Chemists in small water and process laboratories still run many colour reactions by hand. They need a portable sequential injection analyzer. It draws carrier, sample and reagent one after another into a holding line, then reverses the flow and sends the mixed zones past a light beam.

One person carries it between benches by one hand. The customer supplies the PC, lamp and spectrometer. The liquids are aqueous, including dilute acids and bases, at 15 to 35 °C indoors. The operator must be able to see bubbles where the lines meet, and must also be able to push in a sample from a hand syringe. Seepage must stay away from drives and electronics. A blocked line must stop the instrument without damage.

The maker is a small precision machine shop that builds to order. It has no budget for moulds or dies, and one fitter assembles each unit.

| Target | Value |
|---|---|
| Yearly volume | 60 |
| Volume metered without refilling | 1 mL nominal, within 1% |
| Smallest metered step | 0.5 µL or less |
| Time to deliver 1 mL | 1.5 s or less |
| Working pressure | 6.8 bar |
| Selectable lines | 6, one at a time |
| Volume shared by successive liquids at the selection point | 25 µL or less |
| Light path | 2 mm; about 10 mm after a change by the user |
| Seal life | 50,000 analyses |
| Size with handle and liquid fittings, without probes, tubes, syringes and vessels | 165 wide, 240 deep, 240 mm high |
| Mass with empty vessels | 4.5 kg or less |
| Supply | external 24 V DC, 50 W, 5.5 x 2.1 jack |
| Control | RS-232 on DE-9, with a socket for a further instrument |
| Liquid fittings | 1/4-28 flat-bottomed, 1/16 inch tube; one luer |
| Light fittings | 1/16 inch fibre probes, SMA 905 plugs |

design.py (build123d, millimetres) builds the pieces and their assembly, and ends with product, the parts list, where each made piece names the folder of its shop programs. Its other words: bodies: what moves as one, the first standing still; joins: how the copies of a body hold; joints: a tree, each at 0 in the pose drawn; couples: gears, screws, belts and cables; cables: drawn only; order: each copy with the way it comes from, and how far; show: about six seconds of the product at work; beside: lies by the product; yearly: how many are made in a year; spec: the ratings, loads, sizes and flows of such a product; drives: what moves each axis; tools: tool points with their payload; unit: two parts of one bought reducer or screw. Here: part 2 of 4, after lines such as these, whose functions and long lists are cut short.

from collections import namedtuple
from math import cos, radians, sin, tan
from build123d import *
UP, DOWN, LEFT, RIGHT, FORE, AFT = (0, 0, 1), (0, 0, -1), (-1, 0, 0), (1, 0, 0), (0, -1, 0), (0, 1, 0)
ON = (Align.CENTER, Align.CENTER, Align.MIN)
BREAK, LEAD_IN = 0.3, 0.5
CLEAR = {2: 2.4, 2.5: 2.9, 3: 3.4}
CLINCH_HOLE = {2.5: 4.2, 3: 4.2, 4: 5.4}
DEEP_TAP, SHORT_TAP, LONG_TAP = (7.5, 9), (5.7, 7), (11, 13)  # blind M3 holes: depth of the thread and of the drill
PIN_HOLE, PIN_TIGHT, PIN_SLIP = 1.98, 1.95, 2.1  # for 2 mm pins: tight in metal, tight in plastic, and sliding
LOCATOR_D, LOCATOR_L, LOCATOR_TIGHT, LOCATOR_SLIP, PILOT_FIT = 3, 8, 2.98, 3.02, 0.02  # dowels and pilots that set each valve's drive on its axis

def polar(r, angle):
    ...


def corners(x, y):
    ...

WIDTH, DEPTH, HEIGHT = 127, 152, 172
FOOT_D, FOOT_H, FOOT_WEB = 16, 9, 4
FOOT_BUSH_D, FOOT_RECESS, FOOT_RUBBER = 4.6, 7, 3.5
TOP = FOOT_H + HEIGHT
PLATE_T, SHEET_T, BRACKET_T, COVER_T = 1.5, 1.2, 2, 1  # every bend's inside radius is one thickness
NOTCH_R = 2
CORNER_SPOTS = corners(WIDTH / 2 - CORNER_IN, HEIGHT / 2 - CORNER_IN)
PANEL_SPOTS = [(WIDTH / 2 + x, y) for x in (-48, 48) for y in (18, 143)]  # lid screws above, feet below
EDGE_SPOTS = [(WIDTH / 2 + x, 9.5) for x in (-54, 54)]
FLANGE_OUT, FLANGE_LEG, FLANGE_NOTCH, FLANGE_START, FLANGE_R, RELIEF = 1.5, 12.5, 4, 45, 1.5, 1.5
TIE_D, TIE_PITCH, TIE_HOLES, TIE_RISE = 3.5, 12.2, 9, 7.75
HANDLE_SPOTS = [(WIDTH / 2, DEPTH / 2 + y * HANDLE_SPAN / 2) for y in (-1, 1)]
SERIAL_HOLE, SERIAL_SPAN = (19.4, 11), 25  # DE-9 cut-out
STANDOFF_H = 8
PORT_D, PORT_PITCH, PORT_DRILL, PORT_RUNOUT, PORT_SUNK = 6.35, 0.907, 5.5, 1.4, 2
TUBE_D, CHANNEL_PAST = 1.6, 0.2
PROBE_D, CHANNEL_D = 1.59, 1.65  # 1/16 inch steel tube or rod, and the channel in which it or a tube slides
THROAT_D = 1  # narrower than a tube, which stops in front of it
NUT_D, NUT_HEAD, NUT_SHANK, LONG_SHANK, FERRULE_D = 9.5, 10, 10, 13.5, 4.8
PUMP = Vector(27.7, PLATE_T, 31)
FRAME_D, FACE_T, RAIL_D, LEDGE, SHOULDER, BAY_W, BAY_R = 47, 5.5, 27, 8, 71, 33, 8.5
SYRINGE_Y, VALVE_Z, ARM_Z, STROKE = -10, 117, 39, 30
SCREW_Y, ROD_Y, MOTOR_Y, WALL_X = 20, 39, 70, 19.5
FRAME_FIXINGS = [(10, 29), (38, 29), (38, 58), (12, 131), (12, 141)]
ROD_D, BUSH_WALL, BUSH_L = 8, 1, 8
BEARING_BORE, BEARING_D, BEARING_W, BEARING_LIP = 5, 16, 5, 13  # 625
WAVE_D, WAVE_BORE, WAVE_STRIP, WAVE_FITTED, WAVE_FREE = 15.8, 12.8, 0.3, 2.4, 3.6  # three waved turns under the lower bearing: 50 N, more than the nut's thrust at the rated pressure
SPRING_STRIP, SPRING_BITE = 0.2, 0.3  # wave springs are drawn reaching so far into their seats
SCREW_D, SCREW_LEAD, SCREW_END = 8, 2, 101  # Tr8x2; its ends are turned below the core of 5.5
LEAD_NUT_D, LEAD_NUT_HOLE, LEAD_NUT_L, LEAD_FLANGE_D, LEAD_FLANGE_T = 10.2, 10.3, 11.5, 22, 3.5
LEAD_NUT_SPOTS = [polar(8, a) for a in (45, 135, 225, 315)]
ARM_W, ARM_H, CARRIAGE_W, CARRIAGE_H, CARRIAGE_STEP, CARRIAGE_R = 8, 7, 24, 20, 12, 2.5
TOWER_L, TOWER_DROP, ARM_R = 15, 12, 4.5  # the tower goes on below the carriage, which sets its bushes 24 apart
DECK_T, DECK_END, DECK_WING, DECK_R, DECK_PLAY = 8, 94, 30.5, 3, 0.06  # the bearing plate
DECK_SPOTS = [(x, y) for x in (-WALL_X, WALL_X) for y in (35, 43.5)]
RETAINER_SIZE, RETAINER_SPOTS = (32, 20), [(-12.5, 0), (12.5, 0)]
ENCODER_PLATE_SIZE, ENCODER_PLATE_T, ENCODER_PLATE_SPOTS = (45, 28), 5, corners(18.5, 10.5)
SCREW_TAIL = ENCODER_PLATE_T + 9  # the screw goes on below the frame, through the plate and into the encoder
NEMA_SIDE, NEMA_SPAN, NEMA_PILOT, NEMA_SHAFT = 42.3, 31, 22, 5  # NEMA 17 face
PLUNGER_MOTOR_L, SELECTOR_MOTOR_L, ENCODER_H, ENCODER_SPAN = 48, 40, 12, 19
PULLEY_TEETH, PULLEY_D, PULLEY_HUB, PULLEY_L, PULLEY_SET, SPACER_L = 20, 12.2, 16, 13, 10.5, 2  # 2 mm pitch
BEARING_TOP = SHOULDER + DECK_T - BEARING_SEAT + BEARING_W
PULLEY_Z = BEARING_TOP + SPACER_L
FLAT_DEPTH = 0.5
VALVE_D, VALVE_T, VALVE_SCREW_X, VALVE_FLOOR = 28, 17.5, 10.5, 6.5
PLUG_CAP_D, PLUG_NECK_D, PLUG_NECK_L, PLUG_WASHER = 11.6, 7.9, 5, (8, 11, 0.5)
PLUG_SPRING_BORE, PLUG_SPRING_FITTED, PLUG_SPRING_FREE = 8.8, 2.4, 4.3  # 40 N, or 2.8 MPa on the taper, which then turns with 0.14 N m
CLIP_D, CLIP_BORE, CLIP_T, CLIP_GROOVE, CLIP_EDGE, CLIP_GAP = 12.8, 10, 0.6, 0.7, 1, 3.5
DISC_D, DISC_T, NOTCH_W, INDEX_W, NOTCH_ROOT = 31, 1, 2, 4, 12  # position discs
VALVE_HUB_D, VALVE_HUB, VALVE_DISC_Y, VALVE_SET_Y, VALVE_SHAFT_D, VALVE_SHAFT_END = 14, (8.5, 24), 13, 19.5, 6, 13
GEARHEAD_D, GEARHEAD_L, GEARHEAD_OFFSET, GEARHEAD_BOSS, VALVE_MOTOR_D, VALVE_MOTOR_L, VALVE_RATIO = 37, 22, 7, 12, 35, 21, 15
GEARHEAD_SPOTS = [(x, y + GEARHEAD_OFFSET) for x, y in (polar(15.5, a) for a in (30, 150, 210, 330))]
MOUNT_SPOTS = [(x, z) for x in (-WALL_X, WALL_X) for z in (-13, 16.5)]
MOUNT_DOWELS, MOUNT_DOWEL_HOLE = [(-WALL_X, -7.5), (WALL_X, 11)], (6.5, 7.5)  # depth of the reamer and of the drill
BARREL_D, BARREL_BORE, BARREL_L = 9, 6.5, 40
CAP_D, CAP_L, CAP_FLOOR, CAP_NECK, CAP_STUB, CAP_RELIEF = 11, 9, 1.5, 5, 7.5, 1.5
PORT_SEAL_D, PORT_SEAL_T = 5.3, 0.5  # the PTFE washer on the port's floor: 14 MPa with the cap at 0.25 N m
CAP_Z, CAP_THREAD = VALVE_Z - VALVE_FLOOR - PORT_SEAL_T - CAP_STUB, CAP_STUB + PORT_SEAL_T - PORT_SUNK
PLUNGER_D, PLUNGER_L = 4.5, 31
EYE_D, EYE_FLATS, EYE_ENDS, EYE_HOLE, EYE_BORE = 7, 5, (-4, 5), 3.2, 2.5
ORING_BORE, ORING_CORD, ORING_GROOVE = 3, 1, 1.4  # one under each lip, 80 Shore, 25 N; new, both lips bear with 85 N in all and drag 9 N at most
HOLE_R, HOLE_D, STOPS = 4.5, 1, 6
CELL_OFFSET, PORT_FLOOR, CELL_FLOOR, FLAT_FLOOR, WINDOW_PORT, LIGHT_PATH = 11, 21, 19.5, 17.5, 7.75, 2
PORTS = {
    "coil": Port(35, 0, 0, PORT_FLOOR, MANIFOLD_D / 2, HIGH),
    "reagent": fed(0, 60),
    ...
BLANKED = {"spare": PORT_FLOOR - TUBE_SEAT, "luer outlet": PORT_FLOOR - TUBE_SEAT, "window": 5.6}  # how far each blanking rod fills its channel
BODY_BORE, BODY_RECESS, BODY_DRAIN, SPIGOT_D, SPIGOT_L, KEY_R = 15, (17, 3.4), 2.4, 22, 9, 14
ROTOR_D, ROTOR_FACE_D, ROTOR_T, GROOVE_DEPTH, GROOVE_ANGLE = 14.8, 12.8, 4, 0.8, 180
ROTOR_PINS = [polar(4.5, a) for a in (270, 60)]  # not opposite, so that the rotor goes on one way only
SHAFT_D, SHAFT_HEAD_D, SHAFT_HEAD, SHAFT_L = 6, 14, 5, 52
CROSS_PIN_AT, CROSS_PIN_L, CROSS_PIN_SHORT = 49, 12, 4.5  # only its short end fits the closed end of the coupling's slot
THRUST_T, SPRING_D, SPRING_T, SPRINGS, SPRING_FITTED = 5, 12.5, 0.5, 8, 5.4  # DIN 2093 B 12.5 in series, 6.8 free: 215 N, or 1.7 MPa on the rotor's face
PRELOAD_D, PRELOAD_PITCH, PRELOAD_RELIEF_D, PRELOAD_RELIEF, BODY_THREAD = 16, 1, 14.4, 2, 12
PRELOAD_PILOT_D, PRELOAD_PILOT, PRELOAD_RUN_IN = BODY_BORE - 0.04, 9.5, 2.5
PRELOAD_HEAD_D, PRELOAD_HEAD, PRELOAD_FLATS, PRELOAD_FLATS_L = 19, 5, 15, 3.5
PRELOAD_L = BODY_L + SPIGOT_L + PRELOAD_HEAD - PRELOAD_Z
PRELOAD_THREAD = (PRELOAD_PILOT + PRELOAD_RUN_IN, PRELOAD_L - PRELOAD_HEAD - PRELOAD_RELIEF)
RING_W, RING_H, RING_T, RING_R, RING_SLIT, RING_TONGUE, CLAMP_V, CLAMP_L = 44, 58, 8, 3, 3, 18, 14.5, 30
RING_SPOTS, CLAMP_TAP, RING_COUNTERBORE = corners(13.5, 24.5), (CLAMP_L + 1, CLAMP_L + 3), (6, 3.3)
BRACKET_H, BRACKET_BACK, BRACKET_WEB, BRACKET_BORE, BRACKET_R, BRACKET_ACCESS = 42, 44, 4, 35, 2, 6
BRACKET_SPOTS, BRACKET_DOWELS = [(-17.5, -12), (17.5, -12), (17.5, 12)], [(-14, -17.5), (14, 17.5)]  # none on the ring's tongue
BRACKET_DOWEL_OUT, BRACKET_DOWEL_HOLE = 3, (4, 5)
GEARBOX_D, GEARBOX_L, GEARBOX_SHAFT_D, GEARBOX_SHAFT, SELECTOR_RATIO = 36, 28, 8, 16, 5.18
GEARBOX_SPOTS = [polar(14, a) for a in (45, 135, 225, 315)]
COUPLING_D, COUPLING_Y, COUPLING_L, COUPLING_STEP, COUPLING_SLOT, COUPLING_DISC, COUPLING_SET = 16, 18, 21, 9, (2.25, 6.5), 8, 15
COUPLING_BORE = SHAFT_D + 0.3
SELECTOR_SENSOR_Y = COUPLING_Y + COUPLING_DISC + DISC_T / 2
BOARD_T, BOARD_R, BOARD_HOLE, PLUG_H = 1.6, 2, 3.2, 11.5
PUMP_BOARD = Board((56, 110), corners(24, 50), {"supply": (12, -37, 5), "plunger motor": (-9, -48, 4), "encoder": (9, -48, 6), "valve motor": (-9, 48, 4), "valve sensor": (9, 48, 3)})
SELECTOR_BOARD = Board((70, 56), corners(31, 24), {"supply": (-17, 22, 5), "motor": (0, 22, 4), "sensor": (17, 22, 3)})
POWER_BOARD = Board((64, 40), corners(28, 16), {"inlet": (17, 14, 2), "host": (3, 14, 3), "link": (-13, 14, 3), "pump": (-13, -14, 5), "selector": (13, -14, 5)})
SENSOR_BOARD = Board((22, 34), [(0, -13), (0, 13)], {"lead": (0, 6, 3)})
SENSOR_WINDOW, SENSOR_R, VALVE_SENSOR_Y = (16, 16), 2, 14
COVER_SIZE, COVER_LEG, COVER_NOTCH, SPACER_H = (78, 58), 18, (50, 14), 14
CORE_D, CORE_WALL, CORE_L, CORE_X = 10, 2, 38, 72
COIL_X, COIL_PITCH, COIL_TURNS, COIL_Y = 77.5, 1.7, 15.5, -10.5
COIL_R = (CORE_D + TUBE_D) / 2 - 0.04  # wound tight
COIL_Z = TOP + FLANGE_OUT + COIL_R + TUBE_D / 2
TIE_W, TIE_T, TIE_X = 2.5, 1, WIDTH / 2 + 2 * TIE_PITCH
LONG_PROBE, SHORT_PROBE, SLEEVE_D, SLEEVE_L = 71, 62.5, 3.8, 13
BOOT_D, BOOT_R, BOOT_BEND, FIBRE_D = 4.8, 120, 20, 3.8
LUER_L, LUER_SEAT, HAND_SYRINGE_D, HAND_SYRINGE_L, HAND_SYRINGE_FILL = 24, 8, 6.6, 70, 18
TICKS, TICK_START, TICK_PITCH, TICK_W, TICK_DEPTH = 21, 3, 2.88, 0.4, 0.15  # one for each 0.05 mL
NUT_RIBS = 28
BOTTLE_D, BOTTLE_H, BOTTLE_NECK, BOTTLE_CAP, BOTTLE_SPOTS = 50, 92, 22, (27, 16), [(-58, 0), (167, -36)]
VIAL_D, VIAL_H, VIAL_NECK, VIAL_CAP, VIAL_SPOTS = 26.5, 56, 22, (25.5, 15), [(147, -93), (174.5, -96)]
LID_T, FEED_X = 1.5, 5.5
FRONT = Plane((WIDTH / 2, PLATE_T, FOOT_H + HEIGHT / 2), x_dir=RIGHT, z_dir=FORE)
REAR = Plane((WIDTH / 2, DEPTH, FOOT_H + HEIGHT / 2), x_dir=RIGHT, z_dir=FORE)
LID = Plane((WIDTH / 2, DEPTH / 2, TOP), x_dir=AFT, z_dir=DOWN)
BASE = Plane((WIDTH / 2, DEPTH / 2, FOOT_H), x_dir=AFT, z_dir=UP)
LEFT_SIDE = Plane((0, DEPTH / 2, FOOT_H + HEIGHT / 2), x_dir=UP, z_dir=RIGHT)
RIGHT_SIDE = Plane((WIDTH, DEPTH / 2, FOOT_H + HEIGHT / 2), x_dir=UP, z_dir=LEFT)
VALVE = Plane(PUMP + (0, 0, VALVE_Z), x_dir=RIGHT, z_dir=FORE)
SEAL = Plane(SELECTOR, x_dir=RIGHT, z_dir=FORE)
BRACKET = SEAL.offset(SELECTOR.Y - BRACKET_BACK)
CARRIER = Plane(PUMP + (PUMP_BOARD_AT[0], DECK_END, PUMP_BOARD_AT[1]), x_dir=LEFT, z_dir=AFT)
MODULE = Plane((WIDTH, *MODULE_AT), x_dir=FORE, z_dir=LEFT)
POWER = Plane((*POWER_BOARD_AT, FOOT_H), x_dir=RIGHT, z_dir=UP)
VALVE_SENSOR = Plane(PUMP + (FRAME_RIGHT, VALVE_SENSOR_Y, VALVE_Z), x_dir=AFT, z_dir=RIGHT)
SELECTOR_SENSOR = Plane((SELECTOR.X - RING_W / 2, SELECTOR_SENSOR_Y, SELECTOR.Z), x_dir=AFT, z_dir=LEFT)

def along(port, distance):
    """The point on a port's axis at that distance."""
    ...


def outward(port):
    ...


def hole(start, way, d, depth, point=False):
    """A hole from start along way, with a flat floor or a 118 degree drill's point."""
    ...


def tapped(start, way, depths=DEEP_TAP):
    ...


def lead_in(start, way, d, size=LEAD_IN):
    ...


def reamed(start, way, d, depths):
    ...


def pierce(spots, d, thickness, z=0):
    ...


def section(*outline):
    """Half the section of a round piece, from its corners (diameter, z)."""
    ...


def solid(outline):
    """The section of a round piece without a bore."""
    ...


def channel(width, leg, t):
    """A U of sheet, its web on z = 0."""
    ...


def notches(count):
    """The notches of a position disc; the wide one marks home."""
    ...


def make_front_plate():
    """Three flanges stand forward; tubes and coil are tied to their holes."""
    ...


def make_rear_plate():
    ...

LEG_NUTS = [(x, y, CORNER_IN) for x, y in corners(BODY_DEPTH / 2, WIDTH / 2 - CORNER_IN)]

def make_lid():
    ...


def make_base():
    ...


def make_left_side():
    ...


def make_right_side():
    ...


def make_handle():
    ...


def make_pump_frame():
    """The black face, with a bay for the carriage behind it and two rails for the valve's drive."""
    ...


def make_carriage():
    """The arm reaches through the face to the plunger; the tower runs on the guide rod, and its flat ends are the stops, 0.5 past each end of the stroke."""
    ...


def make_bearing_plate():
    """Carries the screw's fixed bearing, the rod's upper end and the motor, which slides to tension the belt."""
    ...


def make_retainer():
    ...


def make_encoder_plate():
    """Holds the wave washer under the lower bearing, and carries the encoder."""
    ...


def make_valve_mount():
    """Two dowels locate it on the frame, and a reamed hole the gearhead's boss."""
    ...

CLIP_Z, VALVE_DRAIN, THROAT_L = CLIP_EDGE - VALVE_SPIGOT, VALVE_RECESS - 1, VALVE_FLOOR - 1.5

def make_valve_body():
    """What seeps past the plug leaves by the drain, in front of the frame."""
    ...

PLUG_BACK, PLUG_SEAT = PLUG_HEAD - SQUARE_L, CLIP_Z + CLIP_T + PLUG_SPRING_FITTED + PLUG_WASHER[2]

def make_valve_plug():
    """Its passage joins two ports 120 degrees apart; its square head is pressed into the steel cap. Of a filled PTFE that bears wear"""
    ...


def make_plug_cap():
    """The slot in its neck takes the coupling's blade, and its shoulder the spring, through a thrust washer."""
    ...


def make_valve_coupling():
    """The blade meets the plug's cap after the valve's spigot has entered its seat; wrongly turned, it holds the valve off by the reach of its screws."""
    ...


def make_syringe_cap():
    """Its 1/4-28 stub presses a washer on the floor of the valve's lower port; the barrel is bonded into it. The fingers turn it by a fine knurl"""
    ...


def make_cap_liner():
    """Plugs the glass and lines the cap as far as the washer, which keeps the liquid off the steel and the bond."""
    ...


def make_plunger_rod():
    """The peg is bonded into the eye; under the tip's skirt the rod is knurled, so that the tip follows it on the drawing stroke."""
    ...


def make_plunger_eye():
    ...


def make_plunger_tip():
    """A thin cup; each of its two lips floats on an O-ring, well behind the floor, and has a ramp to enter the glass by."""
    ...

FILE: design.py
ROTOR_OUTLINE = [(ROTOR_D - 2 * BREAK, -ROTOR_T), (ROTOR_D, BREAK - ROTOR_T), (ROTOR_D, (ROTOR_FACE_D - ROTOR_D) / 2), (ROTOR_FACE_D, 0)]
ROTOR_PIN_OUT, ROTOR_HOLE, ROTOR_HOLE_DEPTH = 1.5, 2.05, 1.8


def make_selector_rotor():
    """Its groove joins the centre hole to one outer hole at a time. PTFE filled with 25% aromatic polyester, which spares the acrylic and wears 0.1 um in a thousand turns"""
    with BuildPart() as rotor:
        revolve(solid(ROTOR_OUTLINE))
        with BuildSketch():
            SlotCenterPoint(polar(HOLE_R / 2, GROOVE_ANGLE), (0, 0), HOLE_D)
        extrude(amount=-GROOVE_DEPTH, mode=Mode.SUBTRACT)
        for x, y in ROTOR_PINS:
            hole((x, y, -ROTOR_T), UP, ROTOR_HOLE, ROTOR_HOLE_DEPTH, point=True)
            lead_in((x, y, -ROTOR_T), UP, ROTOR_HOLE, BREAK)
    return rotor.part


SHAFT_OUTLINE = [(SHAFT_D - 1, -SHAFT_L), (SHAFT_D - 0.02, LEAD_IN - SHAFT_L), (SHAFT_D - 0.02, -SHAFT_HEAD), (SHAFT_HEAD_D, -SHAFT_HEAD), (SHAFT_HEAD_D, -BREAK), (SHAFT_HEAD_D - 2 * BREAK, 0)]


def make_selector_shaft():
    with BuildPart() as shaft:
        revolve(solid(SHAFT_OUTLINE))
        pierce(ROTOR_PINS, PIN_HOLE, SHAFT_HEAD, -SHAFT_HEAD)
        hole((-SHAFT_D, 0, -CROSS_PIN_AT), RIGHT, PIN_HOLE, 2 * SHAFT_D)
    return shaft.part


PRELOAD_OUTLINE = [(PRELOAD_HEAD_D - 1, -PRELOAD_L), (PRELOAD_HEAD_D, LEAD_IN - PRELOAD_L), (PRELOAD_HEAD_D, PRELOAD_HEAD - PRELOAD_L), (PRELOAD_RELIEF_D, PRELOAD_HEAD - PRELOAD_L),
                   (PRELOAD_RELIEF_D, -PRELOAD_THREAD[1]), (PRELOAD_D, -PRELOAD_THREAD[1]), (PRELOAD_D, -PRELOAD_THREAD[0] - LEAD_IN), (PRELOAD_PILOT_D, -PRELOAD_THREAD[0]),
                   (PRELOAD_RELIEF_D, -PRELOAD_THREAD[0]), (PRELOAD_RELIEF_D, -PRELOAD_PILOT), (PRELOAD_PILOT_D, -PRELOAD_PILOT), (PRELOAD_PILOT_D, -LEAD_IN), (PRELOAD_PILOT_D - 1, 0)]
PRELOAD_BORE = SHAFT_D + 2 * BUSH_WALL


def make_preload_nut():
    """M16 x 1, screwed home on its shoulder, which sets the springs' height. Shoulder and pilot keep the shaft's two bushes square to the sealing face, within their play."""
    with BuildPart() as nut:
        revolve(solid(PRELOAD_OUTLINE))
        with Locations([(0, y * (PRELOAD_FLATS + PRELOAD_D) / 2, -PRELOAD_L) for y in (-1, 1)]):
            Box(2 * PRELOAD_D, PRELOAD_D, PRELOAD_FLATS_L, align=ON, mode=Mode.SUBTRACT)
        hole((0, 0, 0), DOWN, PRELOAD_BORE, PRELOAD_L)
        lead_in((0, 0, 0), DOWN, PRELOAD_BORE, BREAK)
        lead_in((0, 0, -PRELOAD_L), UP, PRELOAD_BORE, BREAK)
    return nut.part


def make_clamp_ring():
    """Two slits free a tongue, which the clamp screw draws onto the valve's spigot."""
    with BuildPart() as ring:
        with BuildSketch():
            RectangleRounded(RING_W, RING_H, RING_R)
            Circle(SPIGOT_D / 2, mode=Mode.SUBTRACT)
            turn = RING_TONGUE + RING_SLIT / 2
            SlotCenterPoint((0, turn / 2), (0, turn), RING_SLIT, mode=Mode.SUBTRACT)
            SlotCenterPoint((-RING_W / 2, turn), (0, turn), RING_SLIT, mode=Mode.SUBTRACT)
        extrude(amount=-RING_T)
        lead_in((0, 0, 0), DOWN, SPIGOT_D)
        pierce(RING_SPOTS, 3, RING_T, -RING_T)
        hole((0, -KEY_R, 0), DOWN, PIN_HOLE, RING_T)
        tapped((-RING_W / 2, CLAMP_V, -RING_T / 2), RIGHT, CLAMP_TAP)
        hole((-RING_W / 2, CLAMP_V, -RING_T / 2), RIGHT, CLEAR[3], RING_W / 2)
        pierce(BRACKET_DOWELS, LOCATOR_TIGHT, RING_T, -RING_T)
        for x, y in BRACKET_DOWELS:
            lead_in((x, y, -RING_T), UP, LOCATOR_TIGHT, BREAK)
        pierce(BRACKET_SPOTS, CLEAR[3], RING_T, -RING_T)
        for x, y in BRACKET_SPOTS:
            hole((x, y, 0), DOWN, *RING_COUNTERBORE)
    return ring.part


BRACKET_L, BRACKET_SENSOR_Z, BRACKET_SET_Z = BRACKET_BACK - PLATE_T - RING_T, BRACKET_BACK - SELECTOR_SENSOR_Y, BRACKET_BACK - COUPLING_Y - COUPLING_SET


def make_actuator_bracket():
    """Its pilot bore and two dowels set the gearbox on the axis of the clamp ring."""
    with BuildPart() as bracket:
        with BuildSketch():
            RectangleRounded(RING_W, BRACKET_H, BRACKET_R)
        extrude(amount=BRACKET_L)
        hole((0, 0, BRACKET_WEB), UP, BRACKET_BORE, BRACKET_L)
        pierce([(0, 0)], NEMA_PILOT + PILOT_FIT, BRACKET_WEB)
        lead_in((0, 0, 0), UP, NEMA_PILOT + PILOT_FIT)
        pierce(GEARBOX_SPOTS, CLEAR[3], BRACKET_WEB)
        for x, y in BRACKET_SPOTS:
            tapped((x, y, BRACKET_L), DOWN)
        for x, y in BRACKET_DOWELS:
            reamed((x, y, BRACKET_L), DOWN, LOCATOR_SLIP, BRACKET_DOWEL_HOLE)
        # the sensor's window and screws, and the way to the coupling's set screw
        with BuildSketch(Plane.YZ):
            with Locations((0, BRACKET_SENSOR_Z)):
                RectangleRounded(*SENSOR_WINDOW, SENSOR_R)
        extrude(amount=-RING_W, mode=Mode.SUBTRACT)
        for _, y in SENSOR_BOARD.holes:
            tapped((-RING_W / 2, y, BRACKET_SENSOR_Z), RIGHT, SHORT_TAP)
        hole((0, 0, BRACKET_SET_Z), AFT, BRACKET_ACCESS, BRACKET_H)
    return bracket.part


COUPLING_OUTLINE = [(COUPLING_D - 1, -COUPLING_L), (COUPLING_D, LEAD_IN - COUPLING_L), (COUPLING_D, -COUPLING_DISC - DISC_T), (DISC_D, -COUPLING_DISC - DISC_T),
                    (DISC_D, -COUPLING_DISC), (COUPLING_D, -COUPLING_DISC), (COUPLING_D, -LEAD_IN), (COUPLING_D - 1, 0)]


def make_selector_coupling():
    """The slot takes the shaft's cross pin, so the valve pulls out forward; one end is closed, so it goes back one way only."""
    with BuildPart() as coupling:
        revolve(solid(COUPLING_OUTLINE))
        hole((0, 0, 0), DOWN, COUPLING_BORE, COUPLING_L)
        hole((0, 0, -COUPLING_L), UP, GEARBOX_SHAFT_D, COUPLING_L - COUPLING_STEP)
        lead_in((0, 0, -COUPLING_L), UP, GEARBOX_SHAFT_D, BREAK)
        lead_in((0, 0, 0), DOWN, COUPLING_BORE)
        for width, depth, slope in ((COUPLING_SLOT[0], COUPLING_SLOT[1], 0), (COUPLING_SLOT[0] + 2 * LEAD_IN, LEAD_IN + 0.1, 45)):
            with BuildSketch():
                SlotCenterPoint((COUPLING_D / 2, 0), (-CROSS_PIN_SHORT, 0), width)
            extrude(amount=depth, dir=DOWN, taper=slope, mode=Mode.SUBTRACT)
        extrude(Pos(0, 0, -COUPLING_DISC) * notches(STOPS), DISC_T, dir=DOWN, mode=Mode.SUBTRACT)
        hole((0, 0, -COUPLING_SET), AFT, 3, COUPLING_D)
    return coupling.part


def make_coil_core():
    with BuildPart() as core:
        Cylinder(CORE_D / 2, CORE_L, align=ON)
        hole((0, 0, 0), UP, CORE_D - 2 * CORE_WALL, CORE_L)
    return core.part


# Boards

def bare(board):
    with BuildSketch() as outline:
        RectangleRounded(*board.size, BOARD_R)
        with Locations(board.holes):
            Circle(BOARD_HOLE / 2, mode=Mode.SUBTRACT)
    return outline.sketch


def make_pump_board():
    with BuildPart() as board:
        extrude(bare(PUMP_BOARD), BOARD_T)
    return board.part


def make_selector_board():
    with BuildPart() as board:
        extrude(bare(SELECTOR_BOARD), BOARD_T)
    return board.part


def make_distribution_board():
    with BuildPart() as board:
        extrude(bare(POWER_BOARD), BOARD_T)
    return board.part


def make_sensor_board():
    with BuildPart() as board:
        extrude(bare(SENSOR_BOARD), BOARD_T)
    return board.part


def make_module_cover():
    """Shields the selector's board; the notch leaves its plugs free."""
    with BuildPart() as cover:
        extrude(channel(COVER_SIZE[0], COVER_LEG, COVER_T), COVER_SIZE[1] / 2, both=True)
        with BuildSketch():
            with Locations((0, COVER_SIZE[1] / 2)):
                RectangleRounded(COVER_NOTCH[0], 2 * COVER_NOTCH[1], NOTCH_R)
        extrude(amount=COVER_T, mode=Mode.SUBTRACT)
        pierce(SELECTOR_BOARD.holes, CLEAR[3], COVER_T)
    return cover.part


# Standard parts

def shank(d, length):
    return [(0.77 * d, -length), (d, 0.12 * d - length), (d, 0)]


def socket(top, across, depth):
    with BuildSketch(Plane.XY.offset(top)) as hexagon:
        RegularPolygon(across / 2, 6, major_radius=False)
    extrude(hexagon.sketch, -depth, mode=Mode.SUBTRACT)


def domed(d, length, head, rim, high, crown):
    with BuildSketch(Plane.XZ) as half:
        with BuildLine():
            Polyline((crown / 2, high), (0, high), (0, -length), *[(w / 2, z) for w, z in shank(d, length)], (head / 2, 0), (head / 2, rim))
            RadiusArc((head / 2, rim), (crown / 2, high), -0.5 * head)
        make_face()
    return half.sketch


def make_pan_screw(d, length):  # ISO 7045
    head, high = {2: (4, 1.6), 2.5: (5, 2.1), 3: (5.6, 2.4), 4: (8, 3.1)}[d]
    with BuildPart() as screw:
        revolve(domed(d, length, head, 0.42 * high, high, 0.58 * head))
        with Locations((0, 0, high)):
            for turn in (0, 90):
                Box(0.55 * head, 0.22 * d, 1.2 * high, rotation=(0, 0, turn), mode=Mode.SUBTRACT)
    return screw.part


def make_button_screw(d, length):  # ISO 7380
    head, high, key = {2.5: (4.7, 1.4, 1.5), 3: (5.7, 1.65, 2)}[d]
    with BuildPart() as screw:
        revolve(domed(d, length, head, 0.25, high, 1.25 * key))
        socket(high, key, 0.65 * high)
    return screw.part


def make_cap_screw(length):  # ISO 4762 M3
    with BuildPart() as screw:
        revolve(solid([*shank(3, length), (5.5, 0), (5.5, 2.7), (5, 3)]))
        socket(3, 2.5, 1.65)
    return screw.part


def make_set_screw(length):  # ISO 4026 M3
    with BuildPart() as screw:
        revolve(solid(shank(3, length)))
        socket(0, 1.5, 1.5)
    return screw.part


def make_thin_nut(d, across):  # ISO 4035
    with BuildPart() as nut:
        with BuildSketch():
            RegularPolygon(across / 2, 6, major_radius=False)
            Circle(d / 2, mode=Mode.SUBTRACT)
        extrude(amount=d / 2)
        revolve(solid([(across, 0), (1.16 * across, 0.1 * d), (1.16 * across, 0.4 * d), (across, d / 2)]), mode=Mode.INTERSECT)
    return nut.part


def make_lock_nut():  # ISO 7040 M5
    with BuildPart() as nut:
        with BuildSketch():
            RegularPolygon(4, 6, major_radius=False)
        extrude(amount=6.2)
        revolve(section((5, 0), (8, 0), (9.3, 0.5), (9.3, 4.2), (7.9, 4.7), (7.5, 4.7), (6.4, 6.2), (5, 6.2)), mode=Mode.INTERSECT)
    return nut.part


def make_clinch_nut(d):
    body, high = (7.9, 2) if d == 4 else (6.3, 1.5)
    with BuildPart() as nut:
        revolve(section((d, -0.9), (CLINCH_HOLE[d], -0.9), (CLINCH_HOLE[d], 0), (body, 0), (body, high), (d, high)))
    return nut.part


def make_sleeve(bore, d, length):
    """Standoffs, bushes, washers and rings."""
    with BuildPart() as sleeve:
        Cylinder(d / 2, length, align=ON)
        hole((0, 0, 0), UP, bore, length)
    return sleeve.part


def make_bearing_rings():
    """The row of balls is drawn as a low rib of the outer ring in the inner one's raceway"""
    land, race, wide, play = 8.5, 8.1, 1, 0.06
    with BuildPart() as inner:
        add(make_sleeve(BEARING_BORE, land, BEARING_W))
        add(Pos(0, 0, (BEARING_W - wide - play) / 2) * make_sleeve(race, BEARING_D, wide + play), mode=Mode.SUBTRACT)
    with BuildPart() as outer:
        add(make_sleeve(land + play, BEARING_D, BEARING_W))
        add(Pos(0, 0, (BEARING_W - wide) / 2) * make_sleeve(race + play, BEARING_D, wide))
    return inner.part, outer.part


def make_wave_spring(bore, d, t, fitted):
    """Waved turns of strip between two flat ends, drawn all round as the section through one wave"""
    high = fitted + SPRING_BITE
    with BuildPart() as spring:
        revolve(section((bore, 0), (d, 0), (d, t), (bore + 3 * t, high / 2), (bore, high / 2), (d - 3 * t, t), (bore, t)))
        mirror(about=Plane.XY.offset(high / 2))
    return spring.part


def make_retaining_ring():
    with BuildPart() as ring:
        add(make_sleeve(CLIP_BORE, CLIP_D, CLIP_T))
        with Locations((0, CLIP_D / 2)):
            Box(CLIP_GAP, CLIP_D, CLIP_T, align=ON, mode=Mode.SUBTRACT)
    return ring.part


def make_oring():
    with BuildPart() as ring:
        Torus((ORING_BORE + ORING_CORD) / 2, ORING_CORD / 2)
    return ring.part


def make_pin(d, length):
    end = min(0.1 * d, LEAD_IN)
    with BuildPart() as pin:
        revolve(solid([(d - 2 * end, 0), (d, end), (d, length - end), (d - 2 * end, length)]))
    return pin.part


def make_hex_spacer(across, length, stud, tapped_depth):
    with BuildPart() as spacer:
        with BuildSketch():
            RegularPolygon(across / 2, 6, major_radius=False)
        extrude(amount=length)
        revolve(solid(shank(3, stud)))
        hole((0, 0, length), DOWN, 3, tapped_depth)
    return spacer.part


def make_foot():
    with BuildPart() as foot:
        revolve(section((FOOT_BUSH_D, 0), (FOOT_D, 0), (FOOT_D - 1, -FOOT_H), (FOOT_RECESS, -FOOT_H), (FOOT_RECESS, -FOOT_RUBBER), (FOOT_BUSH_D, -FOOT_RUBBER)))
        fillet(foot.edges().group_by(Axis.Z)[0].sort_by(SortBy.LENGTH)[-1], 1.5)
    return foot.part


def make_foot_bush():
    """The screw clamps base and side through it, not through the rubber."""
    with BuildPart() as bush:
        revolve(section((CLEAR[3], 0), (FOOT_BUSH_D, 0), (FOOT_BUSH_D, -FOOT_RUBBER), (FOOT_RECESS, -FOOT_RUBBER), (FOOT_RECESS, -FOOT_WEB), (CLEAR[3], -FOOT_WEB)))
    return bush.part


# Bought drive parts

def flat_on(d, z0, z1):
    """The flat of a shaft, on its +y side."""
    with Locations((0, d / 2 - FLAT_DEPTH, z0)):
        Box(d, d, z1 - z0, align=(Align.CENTER, Align.MIN, Align.MIN), mode=Mode.SUBTRACT)


def make_stepper(length):
    """Its face lies on z = 0 and its socket on +x."""
    with BuildPart() as motor:
        for top, high, corner in ((0, 9, 4), (-9, length - 19, 6), (10 - length, 10, 4)):
            with BuildSketch(Plane.XY.offset(top)) as block:
                Rectangle(NEMA_SIDE, NEMA_SIDE)
                chamfer(block.vertices(), corner)
            extrude(amount=-high)
        Cylinder(NEMA_PILOT / 2, 2, align=ON)
        with Locations((NEMA_SIDE / 2, 0, 6 - length)):
            Box(10, 12, 6)
        hole((0, 0, -length), UP, NEMA_SHAFT + 0.04, length + 2)
        hole((0, 0, -8), DOWN, 25.6, length - 16)
        for x, y in corners(NEMA_SPAN / 2, NEMA_SPAN / 2):
            hole((x, y, 0), DOWN, 3, 5)
    return motor.part


def make_stepper_rotor(length, front, rear, flat=0):
    d = NEMA_SHAFT - 0.02
    with BuildPart() as rotor:
        revolve(solid([(d, -length - rear), (d, 8.05 - length), (25, 8.05 - length), (25, -8.05), (d, -8.05), (d, front)]))
        if flat:
            flat_on(NEMA_SHAFT, front - flat, front)
    return rotor.part


def make_encoder():
    with BuildPart() as encoder:
        Cylinder(15, ENCODER_H, align=ON)
        with Locations((14, 0, 0)):
            Box(14, 14, ENCODER_H - 2, align=ON)
        hole((0, 0, 0), UP, NEMA_SHAFT + 1, 2)
        hole((0, 0, 2), UP, 14.6, ENCODER_H - 4)
        pierce([(0, -ENCODER_SPAN / 2), (0, ENCODER_SPAN / 2)], CLEAR[2], ENCODER_H)
    return encoder.part


def make_encoder_wheel():
    with BuildPart() as wheel:
        revolve(section((NEMA_SHAFT - 0.04, 2.5), (8, 2.5), (8, 5), (14, 5), (14, 5.6), (8, 5.6), (8, 8), (NEMA_SHAFT - 0.04, 8)))
    return wheel.part


def make_pulley(bore):
    with BuildPart() as pulley:
        with BuildSketch(Plane.XY.offset(1)):
            Circle(PULLEY_D / 2)
            with PolarLocations(PULLEY_D / 2 - 0.2, PULLEY_TEETH):
                Circle(0.55, mode=Mode.SUBTRACT)
        extrude(amount=7)
        Cylinder(PULLEY_HUB / 2, 1, align=ON)
        with Locations((0, 0, 8)):
            Cylinder(PULLEY_HUB / 2, PULLEY_L - 8, align=ON)
        hole((0, 0, 0), UP, bore, PULLEY_L)
        hole((0, 0, PULLEY_SET), AFT, 3, PULLEY_HUB)
    return pulley.part


def make_belt():
    """Drawn without its teeth"""
    with BuildPart() as belt:
        with BuildSketch():
            SlotCenterToCenter(MOTOR_Y - SCREW_Y, PULLEY_D + 1.8, rotation=90)
            SlotCenterToCenter(MOTOR_Y - SCREW_Y, PULLEY_D, rotation=90, mode=Mode.SUBTRACT)
        extrude(amount=6)
    return belt.part


LOWER_SHOULDER, UPPER_SHOULDER, LOCK_Z = BEARING_W + WAVE_FITTED, BEARING_TOP - BEARING_W, PULLEY_Z + PULLEY_L


def make_lead_screw():
    """The lower journal is tight in its bearing, and its end carries the encoder's wheel. Drawn without its thread"""
    d, tight = BEARING_BORE, BEARING_BORE + 0.005  # k5
    with BuildPart() as screw:
        revolve(solid([(d - 1, -SCREW_TAIL), (d - 0.02, LEAD_IN - SCREW_TAIL), (d - 0.02, 0), (tight, LEAD_IN), (tight, LOWER_SHOULDER), (SCREW_D, LOWER_SHOULDER), (SCREW_D, UPPER_SHOULDER), (d, UPPER_SHOULDER), (d, SCREW_END - LEAD_IN), (d - 1, SCREW_END)]))
        flat_on(d, PULLEY_Z + PULLEY_SET - 2, PULLEY_Z + PULLEY_SET + 2)
    return screw.part


def make_lead_nut():
    with BuildPart() as nut:
        revolve(section((SCREW_D + 0.06, -LEAD_NUT_L), (LEAD_NUT_D, -LEAD_NUT_L), (LEAD_NUT_D, 0), (LEAD_FLANGE_D, 0), (LEAD_FLANGE_D, LEAD_FLANGE_T), (SCREW_D + 0.06, LEAD_FLANGE_T)))
        pierce(LEAD_NUT_SPOTS, CLEAR[3], LEAD_FLANGE_T)
    return nut.part


def make_gearhead():
    with BuildPart() as gearhead:
        with Locations((0, GEARHEAD_OFFSET, -GEARHEAD_L)):
            Cylinder(GEARHEAD_D / 2, GEARHEAD_L, align=ON)
        Cylinder(GEARHEAD_BOSS / 2, 4, align=ON)
        hole((0, 0, 4), DOWN, VALVE_SHAFT_D + 0.04, 12)
        hole((0, 0, -7), DOWN, 10.4, 5)
        hole((0, GEARHEAD_OFFSET, -GEARHEAD_L), UP, 3.4, GEARHEAD_L - 7)
        for x, y in GEARHEAD_SPOTS:
            hole((x, y, 0), DOWN, 3, 5)
    return gearhead.part


GEARHEAD_SHAFT = RAIL_D + BRACKET_T - VALVE_SHAFT_END


def make_gearhead_output():
    d = VALVE_SHAFT_D - 0.02
    with BuildPart() as output:
        revolve(solid([(10, -11.95), (10, -7.05), (d, -7.05), (d, GEARHEAD_SHAFT - LEAD_IN), (d - 1, GEARHEAD_SHAFT)]))
        flat_on(VALVE_SHAFT_D, 5, GEARHEAD_SHAFT)
    return output.part


def make_can_stepper():
    """Two stacked cans, with the leads' outlet on +x."""
    half = VALVE_MOTOR_L / 2
    with BuildPart() as motor:
        revolve(solid([(8, -VALVE_MOTOR_L - 1.5), (8, -VALVE_MOTOR_L), (VALVE_MOTOR_D - 2, -VALVE_MOTOR_L), (VALVE_MOTOR_D, 1 - VALVE_MOTOR_L), (VALVE_MOTOR_D, -half - 0.5),
                       (VALVE_MOTOR_D - 1, -half), (VALVE_MOTOR_D, 0.5 - half), (VALVE_MOTOR_D, 0)]))
        with Locations((VALVE_MOTOR_D / 2, 0, -half)):
            Box(6, 9, 8)
        hole((0, 0, 0), DOWN, 3.04, VALVE_MOTOR_L + 1.5)
        hole((0, 0, -2), DOWN, 18.6, VALVE_MOTOR_L - 4)
    return motor.part


def make_can_rotor():
    with BuildPart() as rotor:
        revolve(solid([(2.98, -VALVE_MOTOR_L - 1.5), (2.98, 2.05 - VALVE_MOTOR_L), (18, 2.05 - VALVE_MOTOR_L), (18, -2.05), (2.98, -2.05), (2.98, GEARHEAD_L - 7.5)]))
    return rotor.part


def make_gearbox():
    with BuildPart() as gearbox:
        revolve(solid([(GEARBOX_D, -GEARBOX_L), (GEARBOX_D, -0.5), (GEARBOX_D - 1, 0), (NEMA_PILOT, 0), (NEMA_PILOT, 2)]))
        hole((0, 0, 2), DOWN, GEARBOX_SHAFT_D + 0.04, 12)
        hole((0, 0, -10), DOWN, 26.6, 8)
        hole((0, 0, -GEARBOX_L), UP, NEMA_SHAFT + 1, 12)
        hole((0, 0, -GEARBOX_L), UP, NEMA_PILOT, 2)
        for x, y in GEARBOX_SPOTS:
            hole((x, y, 0), DOWN, 3, 6)
    return gearbox.part


def make_gearbox_output():
    d = GEARBOX_SHAFT_D - 0.02
    with BuildPart() as output:
        revolve(solid([(26, -17.95), (26, -10.05), (d, -10.05), (d, GEARBOX_SHAFT - LEAD_IN), (d - 1, GEARBOX_SHAFT)]))
        flat_on(GEARBOX_SHAFT_D, 4, GEARBOX_SHAFT)
    return output.part


def make_thrust_race():
    """The housing washer of an F6-14M thrust bearing, with its balls in their cage."""
    with BuildPart() as race:
        revolve(section((6.3, 0), (14, 0), (14, 1.4), (13.4, 1.4), (13.4, THRUST_T - 1.45), (6.3, THRUST_T - 1.45)))
    return race.part


def make_disc_springs():
    """Drawn reaching into the preload nut that presses them"""
    step, bore = (SPRING_FITTED + SPRING_BITE) / SPRINGS, SHAFT_D + 0.2
    with BuildPart() as stack:
        for k in range(SPRINGS):
            low, high = (SPRING_D, bore) if k % 2 == 0 else (bore, SPRING_D)
            land = 0.3 if k % 2 == 0 else -0.3
            z = k * step
            revolve(section((low, z), (low - land, z), (high, z + step - SPRING_T), (high, z + step), (high + land, z + step), (low, z + SPRING_T)))
    return stack.part


# Bought electrical parts

def make_plug(poles):
    """A keyed header of 2.5 mm pitch with its plug in it."""
    long = 2.5 * poles + 2.4
    with BuildPart() as plug:
        Box(long, 5.7, 7, align=ON)
        Box(long - 1.8, 4.1, PLUG_H, align=ON)
    return plug.part


def make_optical_switch():
    with BuildPart() as switch:
        Box(13.2, 6.1, 10.5, align=ON)
        with Locations((0, 0, 3)):
            Box(5, 7, 8, align=ON, mode=Mode.SUBTRACT)
    return switch.part


def make_jack():
    with BuildPart() as jack:
        revolve(solid([(6.5, -13), (6.5, -8), (8, -8), (8, 0), (10, 0), (10, 2)]))
        hole((0, 0, 2), DOWN, 5.6, 10)
    return jack.part


FUSE_L = 28


def make_fuse_holder():
    with BuildPart() as holder:
        revolve(solid([(3, -FUSE_L), (3, 4 - FUSE_L), (10, 4 - FUSE_L), (10, -10), (12, -10), (12, 0), (15, 0), (15, 2), (12, 2), (11.5, 8)]))
        with Locations((0, 0, 8)):
            Box(12, 1.2, 2, mode=Mode.SUBTRACT)
    return holder.part


def make_rocker_switch():
    with BuildPart() as switch:
        Box(21, 15, 2, align=ON)
        with Locations((0, 0, -11)):
            Box(19, 12.7, 11, align=ON)
        with Locations((-3.5, 0, -17.1), (3.5, 0, -17.1)):
            Box(0.8, 4.8, 6.1, align=ON)
        with BuildSketch(Plane.XZ):
            Polygon((-8.3, 2), (8.3, 2), (8.3, 5.1), (-8.3, 3), align=None)
        extrude(amount=5, both=True)
    return switch.part


SERIAL_L = 9


def make_serial_socket():
    """DE-9; its flange lies on the inside of the plate."""
    with BuildPart() as connector:
        with BuildSketch():
            RectangleRounded(30.8, 12.5, 1)
        extrude(amount=-1)
        with BuildSketch() as shell:
            Trapezoid(17.6, 8, 80)
            fillet(shell.vertices(), 2.4)
        extrude(amount=6)
        with Locations((0, 0, -SERIAL_L)):
            Box(18, 8, SERIAL_L - 1, align=ON)
        with Locations([(x * SERIAL_SPAN / 2, 0, -4.5) for x in (-1, 1)]):
            Cylinder(2.6, 4.5, align=ON)
            Cylinder(1.5, 4.5, align=ON, mode=Mode.SUBTRACT)
        for x, y in [(2.77 * k, -1.42) for k in range(-2, 3)] + [(2.77 * (k + 0.5), 1.42) for k in range(-2, 2)]:
            hole((x, y, 6), DOWN, 1.1, 5)
    return connector.part


# Bought liquid and light parts

def make_syringe_barrel():
    """Its lower mouth is flared for the tip."""
    with BuildPart() as barrel:
        Cylinder(BARREL_D / 2, BARREL_L, align=ON)
        hole((0, 0, 0), UP, BARREL_BORE, BARREL_L)
        lead_in((0, 0, 0), UP, BARREL_BORE)
    return barrel.part


def make_tube_nut(long=NUT_SHANK, ribs=0):
    """One piece with its ETFE ferrule, whose face lies on z = 0"""
    with BuildPart() as nut:
        revolve(section((TUBE_D, 0), (FERRULE_D, 0), (FERRULE_D, PORT_SUNK), (PORT_D, PORT_SUNK), (PORT_D, long), (NUT_D, long), (NUT_D, long + NUT_HEAD), (TUBE_D, long + NUT_HEAD)))
        fillet(nut.edges().filter_by(GeomType.CIRCLE).group_by(SortBy.RADIUS)[-1], 0.9)
        if ribs:
            with BuildSketch(Plane.XY.offset(long)):
                with PolarLocations(NUT_D / 2 + 0.1, ribs):
                    Circle(0.35)
            extrude(amount=NUT_HEAD, mode=Mode.SUBTRACT)
    return nut.part


def make_probe(length):
    """A fibre in a steel tube, its tip on z = 0."""
    with BuildPart() as probe:
        revolve(solid([(PROBE_D - BREAK, 0), (PROBE_D, BREAK), (PROBE_D, length), (SLEEVE_D - 1, length), (SLEEVE_D, length + 0.5), (SLEEVE_D, length + SLEEVE_L + 3)]))
    return probe.part


BOOT_END = Rot(0, BOOT_BEND, 0) * Pos(-BOOT_R, 0, 0)


def make_probe_boot():
    with BuildPart() as boot:
        Cylinder(BOOT_D / 2, 3, align=ON)
        with BuildSketch(Plane.XY.offset(3)):
            Circle(BOOT_D / 2)
        revolve(axis=Axis((BOOT_R, 0, 3), AFT), revolution_arc=BOOT_BEND)
        hole((0, 0, 0), UP, SLEEVE_D, 3)
    return boot.part


def make_fibre_plug():  # SMA 905
    with BuildPart() as plug:
        revolve(solid([(5, 0), (8, 14), (8, 26), (3.2, 26), (3.2, 31)]))
    return plug.part


def make_luer_adapter():
    with BuildPart() as adapter:
        revolve(section((THROAT_D, 0), (FERRULE_D, 0), (FERRULE_D, PORT_SUNK), (PORT_D, PORT_SUNK), (PORT_D, NUT_SHANK), (6, NUT_SHANK), (6, LUER_L - 1), (7.5, LUER_L - 1), (7.5, LUER_L),
                        (4.3, LUER_L), (3.82, LUER_L - LUER_SEAT), (THROAT_D, LUER_L - LUER_SEAT)))  # 6% luer cone
        with BuildSketch(Plane.XY.offset(NUT_SHANK)):
            RegularPolygon(4, 6, major_radius=False)
            Circle(2, mode=Mode.SUBTRACT)
        extrude(amount=4)
    return adapter.part

def make_hand_syringe():
    with BuildPart() as barrel:
        revolve(section((TUBE_D, 1 - LUER_SEAT), (3.88, 1 - LUER_SEAT), (4.3, 0), (4.3, 1), (HAND_SYRINGE_D, 2), (HAND_SYRINGE_D, HAND_SYRINGE_L), (4.7, HAND_SYRINGE_L), (4.7, 3), (TUBE_D, 2)))
        with BuildSketch(Plane.XY.offset(HAND_SYRINGE_L)):
            SlotOverall(18, 9)
            Circle(2.35, mode=Mode.SUBTRACT)
        extrude(amount=1.5)
        for first, step, arc in ((0, 2, 100), (1, 2, 50)):
            with BuildSketch(Plane.XZ):
                with Locations([(HAND_SYRINGE_D / 2, TICK_START + k * TICK_PITCH) for k in range(first, TICKS, step)]):
                    Rectangle(2 * TICK_DEPTH, TICK_W)
            revolve(revolution_arc=arc, mode=Mode.SUBTRACT)
    return barrel.part


def make_hand_plunger():
    with BuildPart() as plunger:
        revolve(solid([(3.6, 0), (3.6, HAND_SYRINGE_L), (9, HAND_SYRINGE_L), (9, HAND_SYRINGE_L + 1.2)]))
    return plunger.part


def make_hand_seal():
    with BuildPart() as seal:
        revolve(solid([(1, -6), (4.7, -5), (4.7, -4), (4.2, -3.5), (4.2, -1.5), (4.7, -1), (4.7, 0)]))
    return seal.part


def make_holding_coil():
    with BuildPart() as coil:
        with BuildLine():
            path = Helix(COIL_PITCH, COIL_PITCH * COIL_TURNS, COIL_R)
        with BuildSketch(Plane(path @ 0, z_dir=path % 0)):
            Circle(TUBE_D / 2)
        sweep(is_frenet=True)
    return coil.part


def make_cable_tie():
    """Round the coil, through a hole of the top flange and under its edge; x lies rearward and y upward from the coil's axis."""
    r, under = COIL_R + TUBE_D / 2, TOP + FLANGE_OUT - PLATE_T - COIL_Z
    front, back = PLATE_T - FLANGE_LEG - COIL_Y, PLATE_T - TIE_RISE - TIE_T / 2 - COIL_Y
    with BuildPart() as tie:
        with BuildSketch():
            for grow, mode in ((TIE_T, Mode.ADD), (0, Mode.SUBTRACT)):
                Circle(r + grow, mode=mode)
                with Locations(((front + back) / 2, under - grow)):
                    Rectangle(back - front + 2 * grow, -under, align=(Align.CENTER, Align.MIN), mode=mode)
        extrude(amount=TIE_W / 2, both=True)
        with Locations((0, r + 0.2, 0)):
            Box(4.5, 3.5, 4.5, align=(Align.CENTER, Align.MIN, Align.CENTER))
        fillet(tie.edges().group_by(Axis.Y)[-1], 1)
    return tie.part


def flask(d, high, neck, neck_l, shoulder, heel):
    with BuildSketch(Plane.XZ) as half:
        Polygon((0, 0), (d / 2, 0), (d / 2, high - neck_l - shoulder / 3), (neck / 2, high - neck_l), (neck / 2, high), (0, high), align=None)
        fillet(half.vertices().group_by(Axis.X)[-1].sort_by(Axis.Y)[-1], shoulder)
        fillet(half.vertices().group_by(Axis.X)[-1].sort_by(Axis.Y)[0], heel)
    return half.sketch


def make_bottle():
    with BuildPart() as bottle:
        revolve(flask(BOTTLE_D, BOTTLE_H, BOTTLE_NECK, BOTTLE_CAP[1], 11, 6))
        revolve(Pos(0, 0, 1) * flask(BOTTLE_D - 2, BOTTLE_H, BOTTLE_NECK - 3, BOTTLE_CAP[1] + 2, 10, 5), mode=Mode.SUBTRACT)
    return bottle.part


def make_vial():
    with BuildPart() as vial:
        revolve(flask(VIAL_D, VIAL_H, VIAL_NECK, VIAL_CAP[1] - 1, 2, 3))
        revolve(Pos(0, 0, 1.5) * flask(VIAL_D - 2.4, VIAL_H, VIAL_NECK - 5, VIAL_CAP[1] + 2, 2, 2), mode=Mode.SUBTRACT)
    return vial.part


def make_screw_cap(d, high, neck, feeds, feed_d):
    """Ribbed; the underside of its top lies on z = 0."""
    with BuildPart() as cap:
        with BuildSketch(Plane.XY.offset(LID_T - high)):
            Circle(d / 2)
        extrude(amount=high)
        fillet(cap.edges().group_by(Axis.Z)[-1], 1)
        with BuildSketch(Plane.XY.offset(LID_T - high + 2)):
            with PolarLocations(d / 2 + 0.2, 30):
                Circle(0.6)
        extrude(amount=high, mode=Mode.SUBTRACT)
        hole((0, 0, 0), DOWN, neck, high)
        pierce(feeds, feed_d, LID_T)
    return cap.part


# Places

def facing(point, way, x_dir=None):
    return Plane(point, x_dir=x_dir, z_dir=way).location


def laid(plane, x=0, y=0, z=0, flip=False):
    """On a plane's spot; flipped, a piece's z runs against the plane's."""
    return plane.location * Pos(x, y, z) * Rot(180 * flip, 0, 0)


def pump(x, y, z):
    return Pos(PUMP + (x, y, z))


def in_port(plane, port, distance=None):
    return plane.location * facing(along(port, port.floor if distance is None else distance), outward(port), (0, 0, 1))


def blanking(name):
    return in_port(SEAL, PORTS[name], PORTS[name].floor - BLANKED[name])


PUMP_PCB, SELECTOR_PCB, POWER_PCB = CARRIER.offset(STANDOFF_H), MODULE.offset(STANDOFF_H), POWER.offset(STANDOFF_H)
BOARDS = [(PUMP_PCB, PUMP_BOARD), (SELECTOR_PCB, SELECTOR_BOARD), (POWER_PCB, POWER_BOARD), (VALVE_SENSOR, SENSOR_BOARD), (SELECTOR_SENSOR, SENSOR_BOARD)]
SOCKETS = [(k, name, laid(plane, x, y, BOARD_T), poles) for k, (plane, board) in enumerate(BOARDS) for name, (x, y, poles) in board.sockets.items()]
PLUG_POLES = sorted({poles for *_, poles in SOCKETS})
GEARHEAD = VALVE.offset(-RAIL_D - BRACKET_T)
VALVE_MOTOR = laid(GEARHEAD, 0, GEARHEAD_OFFSET, -GEARHEAD_L)
SELECTOR_MOTOR = laid(BRACKET, z=-GEARBOX_L) * Rot(0, 0, -90)
PLUNGER_MOTOR = pump(0, MOTOR_Y, SHOULDER)
ENCODER = pump(0, SCREW_Y, -ENCODER_PLATE_T) * Rot(180, 0, 0)
CARRIAGE_Z = ARM_Z - ARM_H / 2
CELL = -PORTS["waste"].offset
UPPER_PROBE, LOWER_PROBE = in_port(SEAL, PORTS["upper probe"], CELL + LIGHT_PATH / 2), in_port(SEAL, PORTS["lower probe"], LIGHT_PATH / 2 - CELL)
BOOTS = [probe * Pos(0, 0, length + SLEEVE_L) * Rot(0, 0, 90) for probe, length in ((UPPER_PROBE, LONG_PROBE), (LOWER_PROBE, SHORT_PROBE))]
LUER = in_port(SEAL, PORTS["luer"])
COIL = facing((COIL_X, COIL_Y, COIL_Z), RIGHT, AFT)
FIBRE_PLUGS = [facing((226, 25, 4), AFT), facing((-105, -57, 4), LEFT)]


def rear(spot, inset=0):
    return facing((spot[0], DEPTH - inset, spot[1]), AFT, RIGHT)


if __name__ == "__main__":
    m3x5, m3x6, m3x8, m4x6 = make_pan_screw(3, 5), make_pan_screw(3, 6), make_pan_screw(3, 8), make_pan_screw(4, 6)
    button, set_screw, long_set_screw = make_button_screw(3, 6), make_set_screw(4), make_set_screw(5)
    nut, long_nut, standoff = make_tube_nut(), make_tube_nut(LONG_SHANK, NUT_RIBS), make_sleeve(3, CLINCH_HOLE[3], STANDOFF_H)
    clinch = {d: make_clinch_nut(d) for d in CLINCH_HOLE}
    plugs = {poles: make_plug(poles) for poles in PLUG_POLES}
    locator = make_pin(LOCATOR_D, LOCATOR_L)
    inner_ring, outer_ring = make_bearing_rings()
    bearing_places = [pump(0, SCREW_Y, z) for z in (UPPER_SHOULDER, LOWER_SHOULDER - BEARING_W)]
    retainer_place, encoder_plate_place = pump(0, SCREW_Y, BEARING_TOP), pump(0, SCREW_Y, 0) * Rot(180, 0, 0)
    assembly = Compound(children=[
        BASE.location * make_base(),  # Base-1
        LEFT_SIDE.location * make_left_side(),  # Left side-1
        RIGHT_SIDE.location * make_right_side(),  # Right side-1
        LID.location * make_lid(),  # Lid-1
        FRONT.location * make_front_plate(),  # Front plate-1
        REAR.location * make_rear_plate(),  # Rear plate-1
        Pos(WIDTH / 2, DEPTH / 2, TOP) * make_handle(),  # Handle-1
        *[facing((x, y, TOP - SHEET_T), DOWN) * m3x8 for x, y in HANDLE_SPOTS],  # Handle screw
        *[tray_at.location * facing((x - SHEET_T * x / abs(x), y, z), (-x, 0, 0)) * clinch[4] for tray_at in (BASE, LID) for x, y, z in LEG_NUTS],  # Corner nut
        *[facing((x, y, z), way) * clinch[3] for x, y in PANEL_SPOTS for z, way in ((FOOT_H + 2 * SHEET_T, UP), (TOP - 2 * SHEET_T, DOWN))],  # Panel nut
        *[facing((x, y, TOP - 2 * SHEET_T), DOWN) * clinch[2.5] for x, y in EDGE_SPOTS],  # Edge nut
        *[laid(plane, x, y) * standoff for plane, board in ((CARRIER, PUMP_BOARD), (MODULE, SELECTOR_BOARD), (POWER, POWER_BOARD)) for x, y in board.holes],  # Standoff
        *[Pos(x, y, FOOT_H) * foot for foot in [make_foot()] for x, y in PANEL_SPOTS],  # Foot
        *[Pos(x, y, FOOT_H) * make_foot_bush() for x, y in PANEL_SPOTS],  # Foot bush
        *[facing((x, y, FOOT_H - FOOT_WEB), DOWN) * m3x8 for x, y in PANEL_SPOTS],  # Foot screw
        *[Pos(x, y, TOP) * button for x, y in PANEL_SPOTS],  # Lid screw
        *[Pos(x, y, TOP) * make_button_screw(2.5, 5) for x, y in EDGE_SPOTS],  # Edge screw
        *[laid(FRONT, x, y, PLATE_T) * m4x6 for x, y in CORNER_SPOTS],  # Front screw
        *[laid(REAR, x, y, flip=True) * m4x6 for x, y in CORNER_SPOTS],  # Rear screw
        # the pump
        pump(0, 0, 0) * make_pump_frame(),  # Pump frame-1
        *[facing((0, PUMP.Y + y, PUMP.Z + z), LEFT) * button for y, z in FRAME_FIXINGS],  # Pump screw
        pump(0, 0, SHOULDER) * make_bearing_plate(),  # Bearing plate-1
        *[pump(x, y, SHOULDER + DECK_T) * make_cap_screw(14) for x, y in DECK_SPOTS],  # Bearing plate screw
        retainer_place * make_retainer(),  # Retainer-1
        *[retainer_place * Pos(x, y, PLATE_T) * m3x6 for x, y in RETAINER_SPOTS],  # Retainer screw
        encoder_plate_place * make_encoder_plate(),  # Encoder plate-1
        *[encoder_plate_place * Pos(x, y, ENCODER_PLATE_T) * make_cap_screw(10) for x, y in ENCODER_PLATE_SPOTS],  # Encoder plate screw
        *[place * outer_ring for place in bearing_places],  # Bearing outer ring
        *[place * inner_ring for place in bearing_places],  # Bearing inner ring
        pump(0, SCREW_Y, -SPRING_BITE) * make_wave_spring(WAVE_BORE, WAVE_D, WAVE_STRIP, WAVE_FITTED),  # Bearing wave washer-1
        pump(0, SCREW_Y, 0) * make_lead_screw(),  # Lead screw-1
        pump(0, SCREW_Y, CARRIAGE_Z + CARRIAGE_STEP) * make_lead_nut(),  # Lead nut-1
        *[pump(x, SCREW_Y + y, CARRIAGE_Z + CARRIAGE_STEP + LEAD_FLANGE_T) * make_cap_screw(10) for x, y in LEAD_NUT_SPOTS],  # Lead nut screw
        pump(0, 0, CARRIAGE_Z) * make_carriage(),  # Carriage-1
        *[pump(0, ROD_Y, CARRIAGE_Z + z) * make_sleeve(ROD_D + 0.03, ROD_D + 2 * BUSH_WALL + 0.04, BUSH_L) for z in (-TOWER_DROP, CARRIAGE_H - BUSH_L)],  # Guide bush
        pump(0, ROD_Y, 0) * make_pin(ROD_D - 0.01, SHOULDER + DECK_T),  # Guide rod-1
        pump(0, ROD_Y + ROD_D / 2 + 4, LEDGE / 2) * facing((0, 0, 0), AFT) * set_screw,  # Rod set screw-1
        pump(0, SCREW_Y, BEARING_TOP) * make_sleeve(BEARING_BORE + 0.1, 8, SPACER_L),  # Pulley spacer-1
        pump(0, SCREW_Y, PULLEY_Z) * make_pulley(BEARING_BORE + 0.02),  # Screw pulley-1
        pump(0, MOTOR_Y, PULLEY_Z) * make_pulley(NEMA_SHAFT),  # Motor pulley-1
        *[pump(0, y + d / 2 - FLAT_DEPTH + 5, PULLEY_Z + PULLEY_SET) * facing((0, 0, 0), AFT) * long_set_screw for y, d in ((SCREW_Y, BEARING_BORE), (MOTOR_Y, NEMA_SHAFT))],  # Pulley set screw
        pump(0, SCREW_Y, LOCK_Z) * make_lock_nut(),  # Lock nut-1
        pump(0, (SCREW_Y + MOTOR_Y) / 2, PULLEY_Z + 1.5) * make_belt(),  # Belt-1
        PLUNGER_MOTOR * make_stepper(PLUNGER_MOTOR_L),  # Plunger motor-1
        PLUNGER_MOTOR * make_stepper_rotor(PLUNGER_MOTOR_L, 24, 0, 15),  # Plunger motor rotor-1
        *[PLUNGER_MOTOR * Pos(x, y, DECK_T) * make_cap_screw(12) for x, y in corners(NEMA_SPAN / 2, NEMA_SPAN / 2)],  # Motor screw
        ENCODER * make_encoder(),  # Encoder-1
        ENCODER * make_encoder_wheel(),  # Encoder wheel-1
        *[ENCODER * Pos(0, y * ENCODER_SPAN / 2, ENCODER_H) * make_pan_screw(2, 16) for y in (-1, 1)],  # Encoder screw
        # the pump's valve and its drive
        GEARHEAD.location * make_valve_mount(),  # Valve mount-1
        *[laid(GEARHEAD, x, y, flip=True) * m3x8 for x, y in MOUNT_SPOTS],  # Valve mount screw
        *[laid(GEARHEAD, x, y) * locator for x, y in MOUNT_DOWELS],  # Mount dowel
        GEARHEAD.location * make_gearhead(),  # Valve gearhead-1
        GEARHEAD.location * make_gearhead_output(),  # Valve gearhead output-1
        VALVE_MOTOR * make_can_stepper(),  # Valve motor-1
        VALVE_MOTOR * make_can_rotor(),  # Valve motor rotor-1
        *[laid(GEARHEAD, x, y, BRACKET_T) * m3x6 for x, y in GEARHEAD_SPOTS],  # Gearhead screw
        VALVE.location * make_valve_coupling(),  # Valve coupling-1
        VALVE.location * facing((0, VALVE_SHAFT_D / 2 - FLAT_DEPTH + 4, -VALVE_SET_Y), AFT) * set_screw,  # Coupling set screw-1
        VALVE.location * make_valve_body(),  # Valve body-1
        VALVE.location * make_valve_plug(),  # Valve plug-1
        VALVE.location * make_plug_cap(),  # Plug cap-1
        laid(VALVE, z=PLUG_SEAT, flip=True) * make_sleeve(*PLUG_WASHER),  # Plug washer-1
        laid(VALVE, z=CLIP_Z + CLIP_T) * make_wave_spring(PLUG_SPRING_BORE, PLUG_CAP_D, SPRING_STRIP, PLUG_SPRING_FITTED),  # Plug spring-1
        laid(VALVE, z=CLIP_Z) * make_retaining_ring(),  # Retaining ring-1
        *[laid(VALVE, x, 0, VALVE_T) * make_pan_screw(2.5, 22) for x in (-VALVE_SCREW_X, VALVE_SCREW_X)],  # Valve screw
        # the syringe
        pump(0, SYRINGE_Y, CAP_Z) * make_syringe_cap(),  # Syringe cap-1
        pump(0, SYRINGE_Y, CAP_Z) * make_cap_liner(),  # Cap liner-1
        pump(0, SYRINGE_Y, CAP_Z + CAP_STUB) * make_sleeve(THROAT_D, PORT_SEAL_D, PORT_SEAL_T),  # Syringe washer-1
        pump(0, SYRINGE_Y, CAP_Z - CAP_FLOOR - BARREL_L) * make_syringe_barrel(),  # Syringe barrel-1
        pump(0, SYRINGE_Y, ARM_Z) * make_plunger_eye(),  # Plunger eye-1
        pump(0, SYRINGE_Y, ARM_Z + EYE_ENDS[1]) * make_plunger_rod(),  # Plunger rod-1
        pump(0, SYRINGE_Y, ARM_Z + EYE_ENDS[1] + PLUNGER_L) * make_plunger_tip(),  # Plunger tip-1
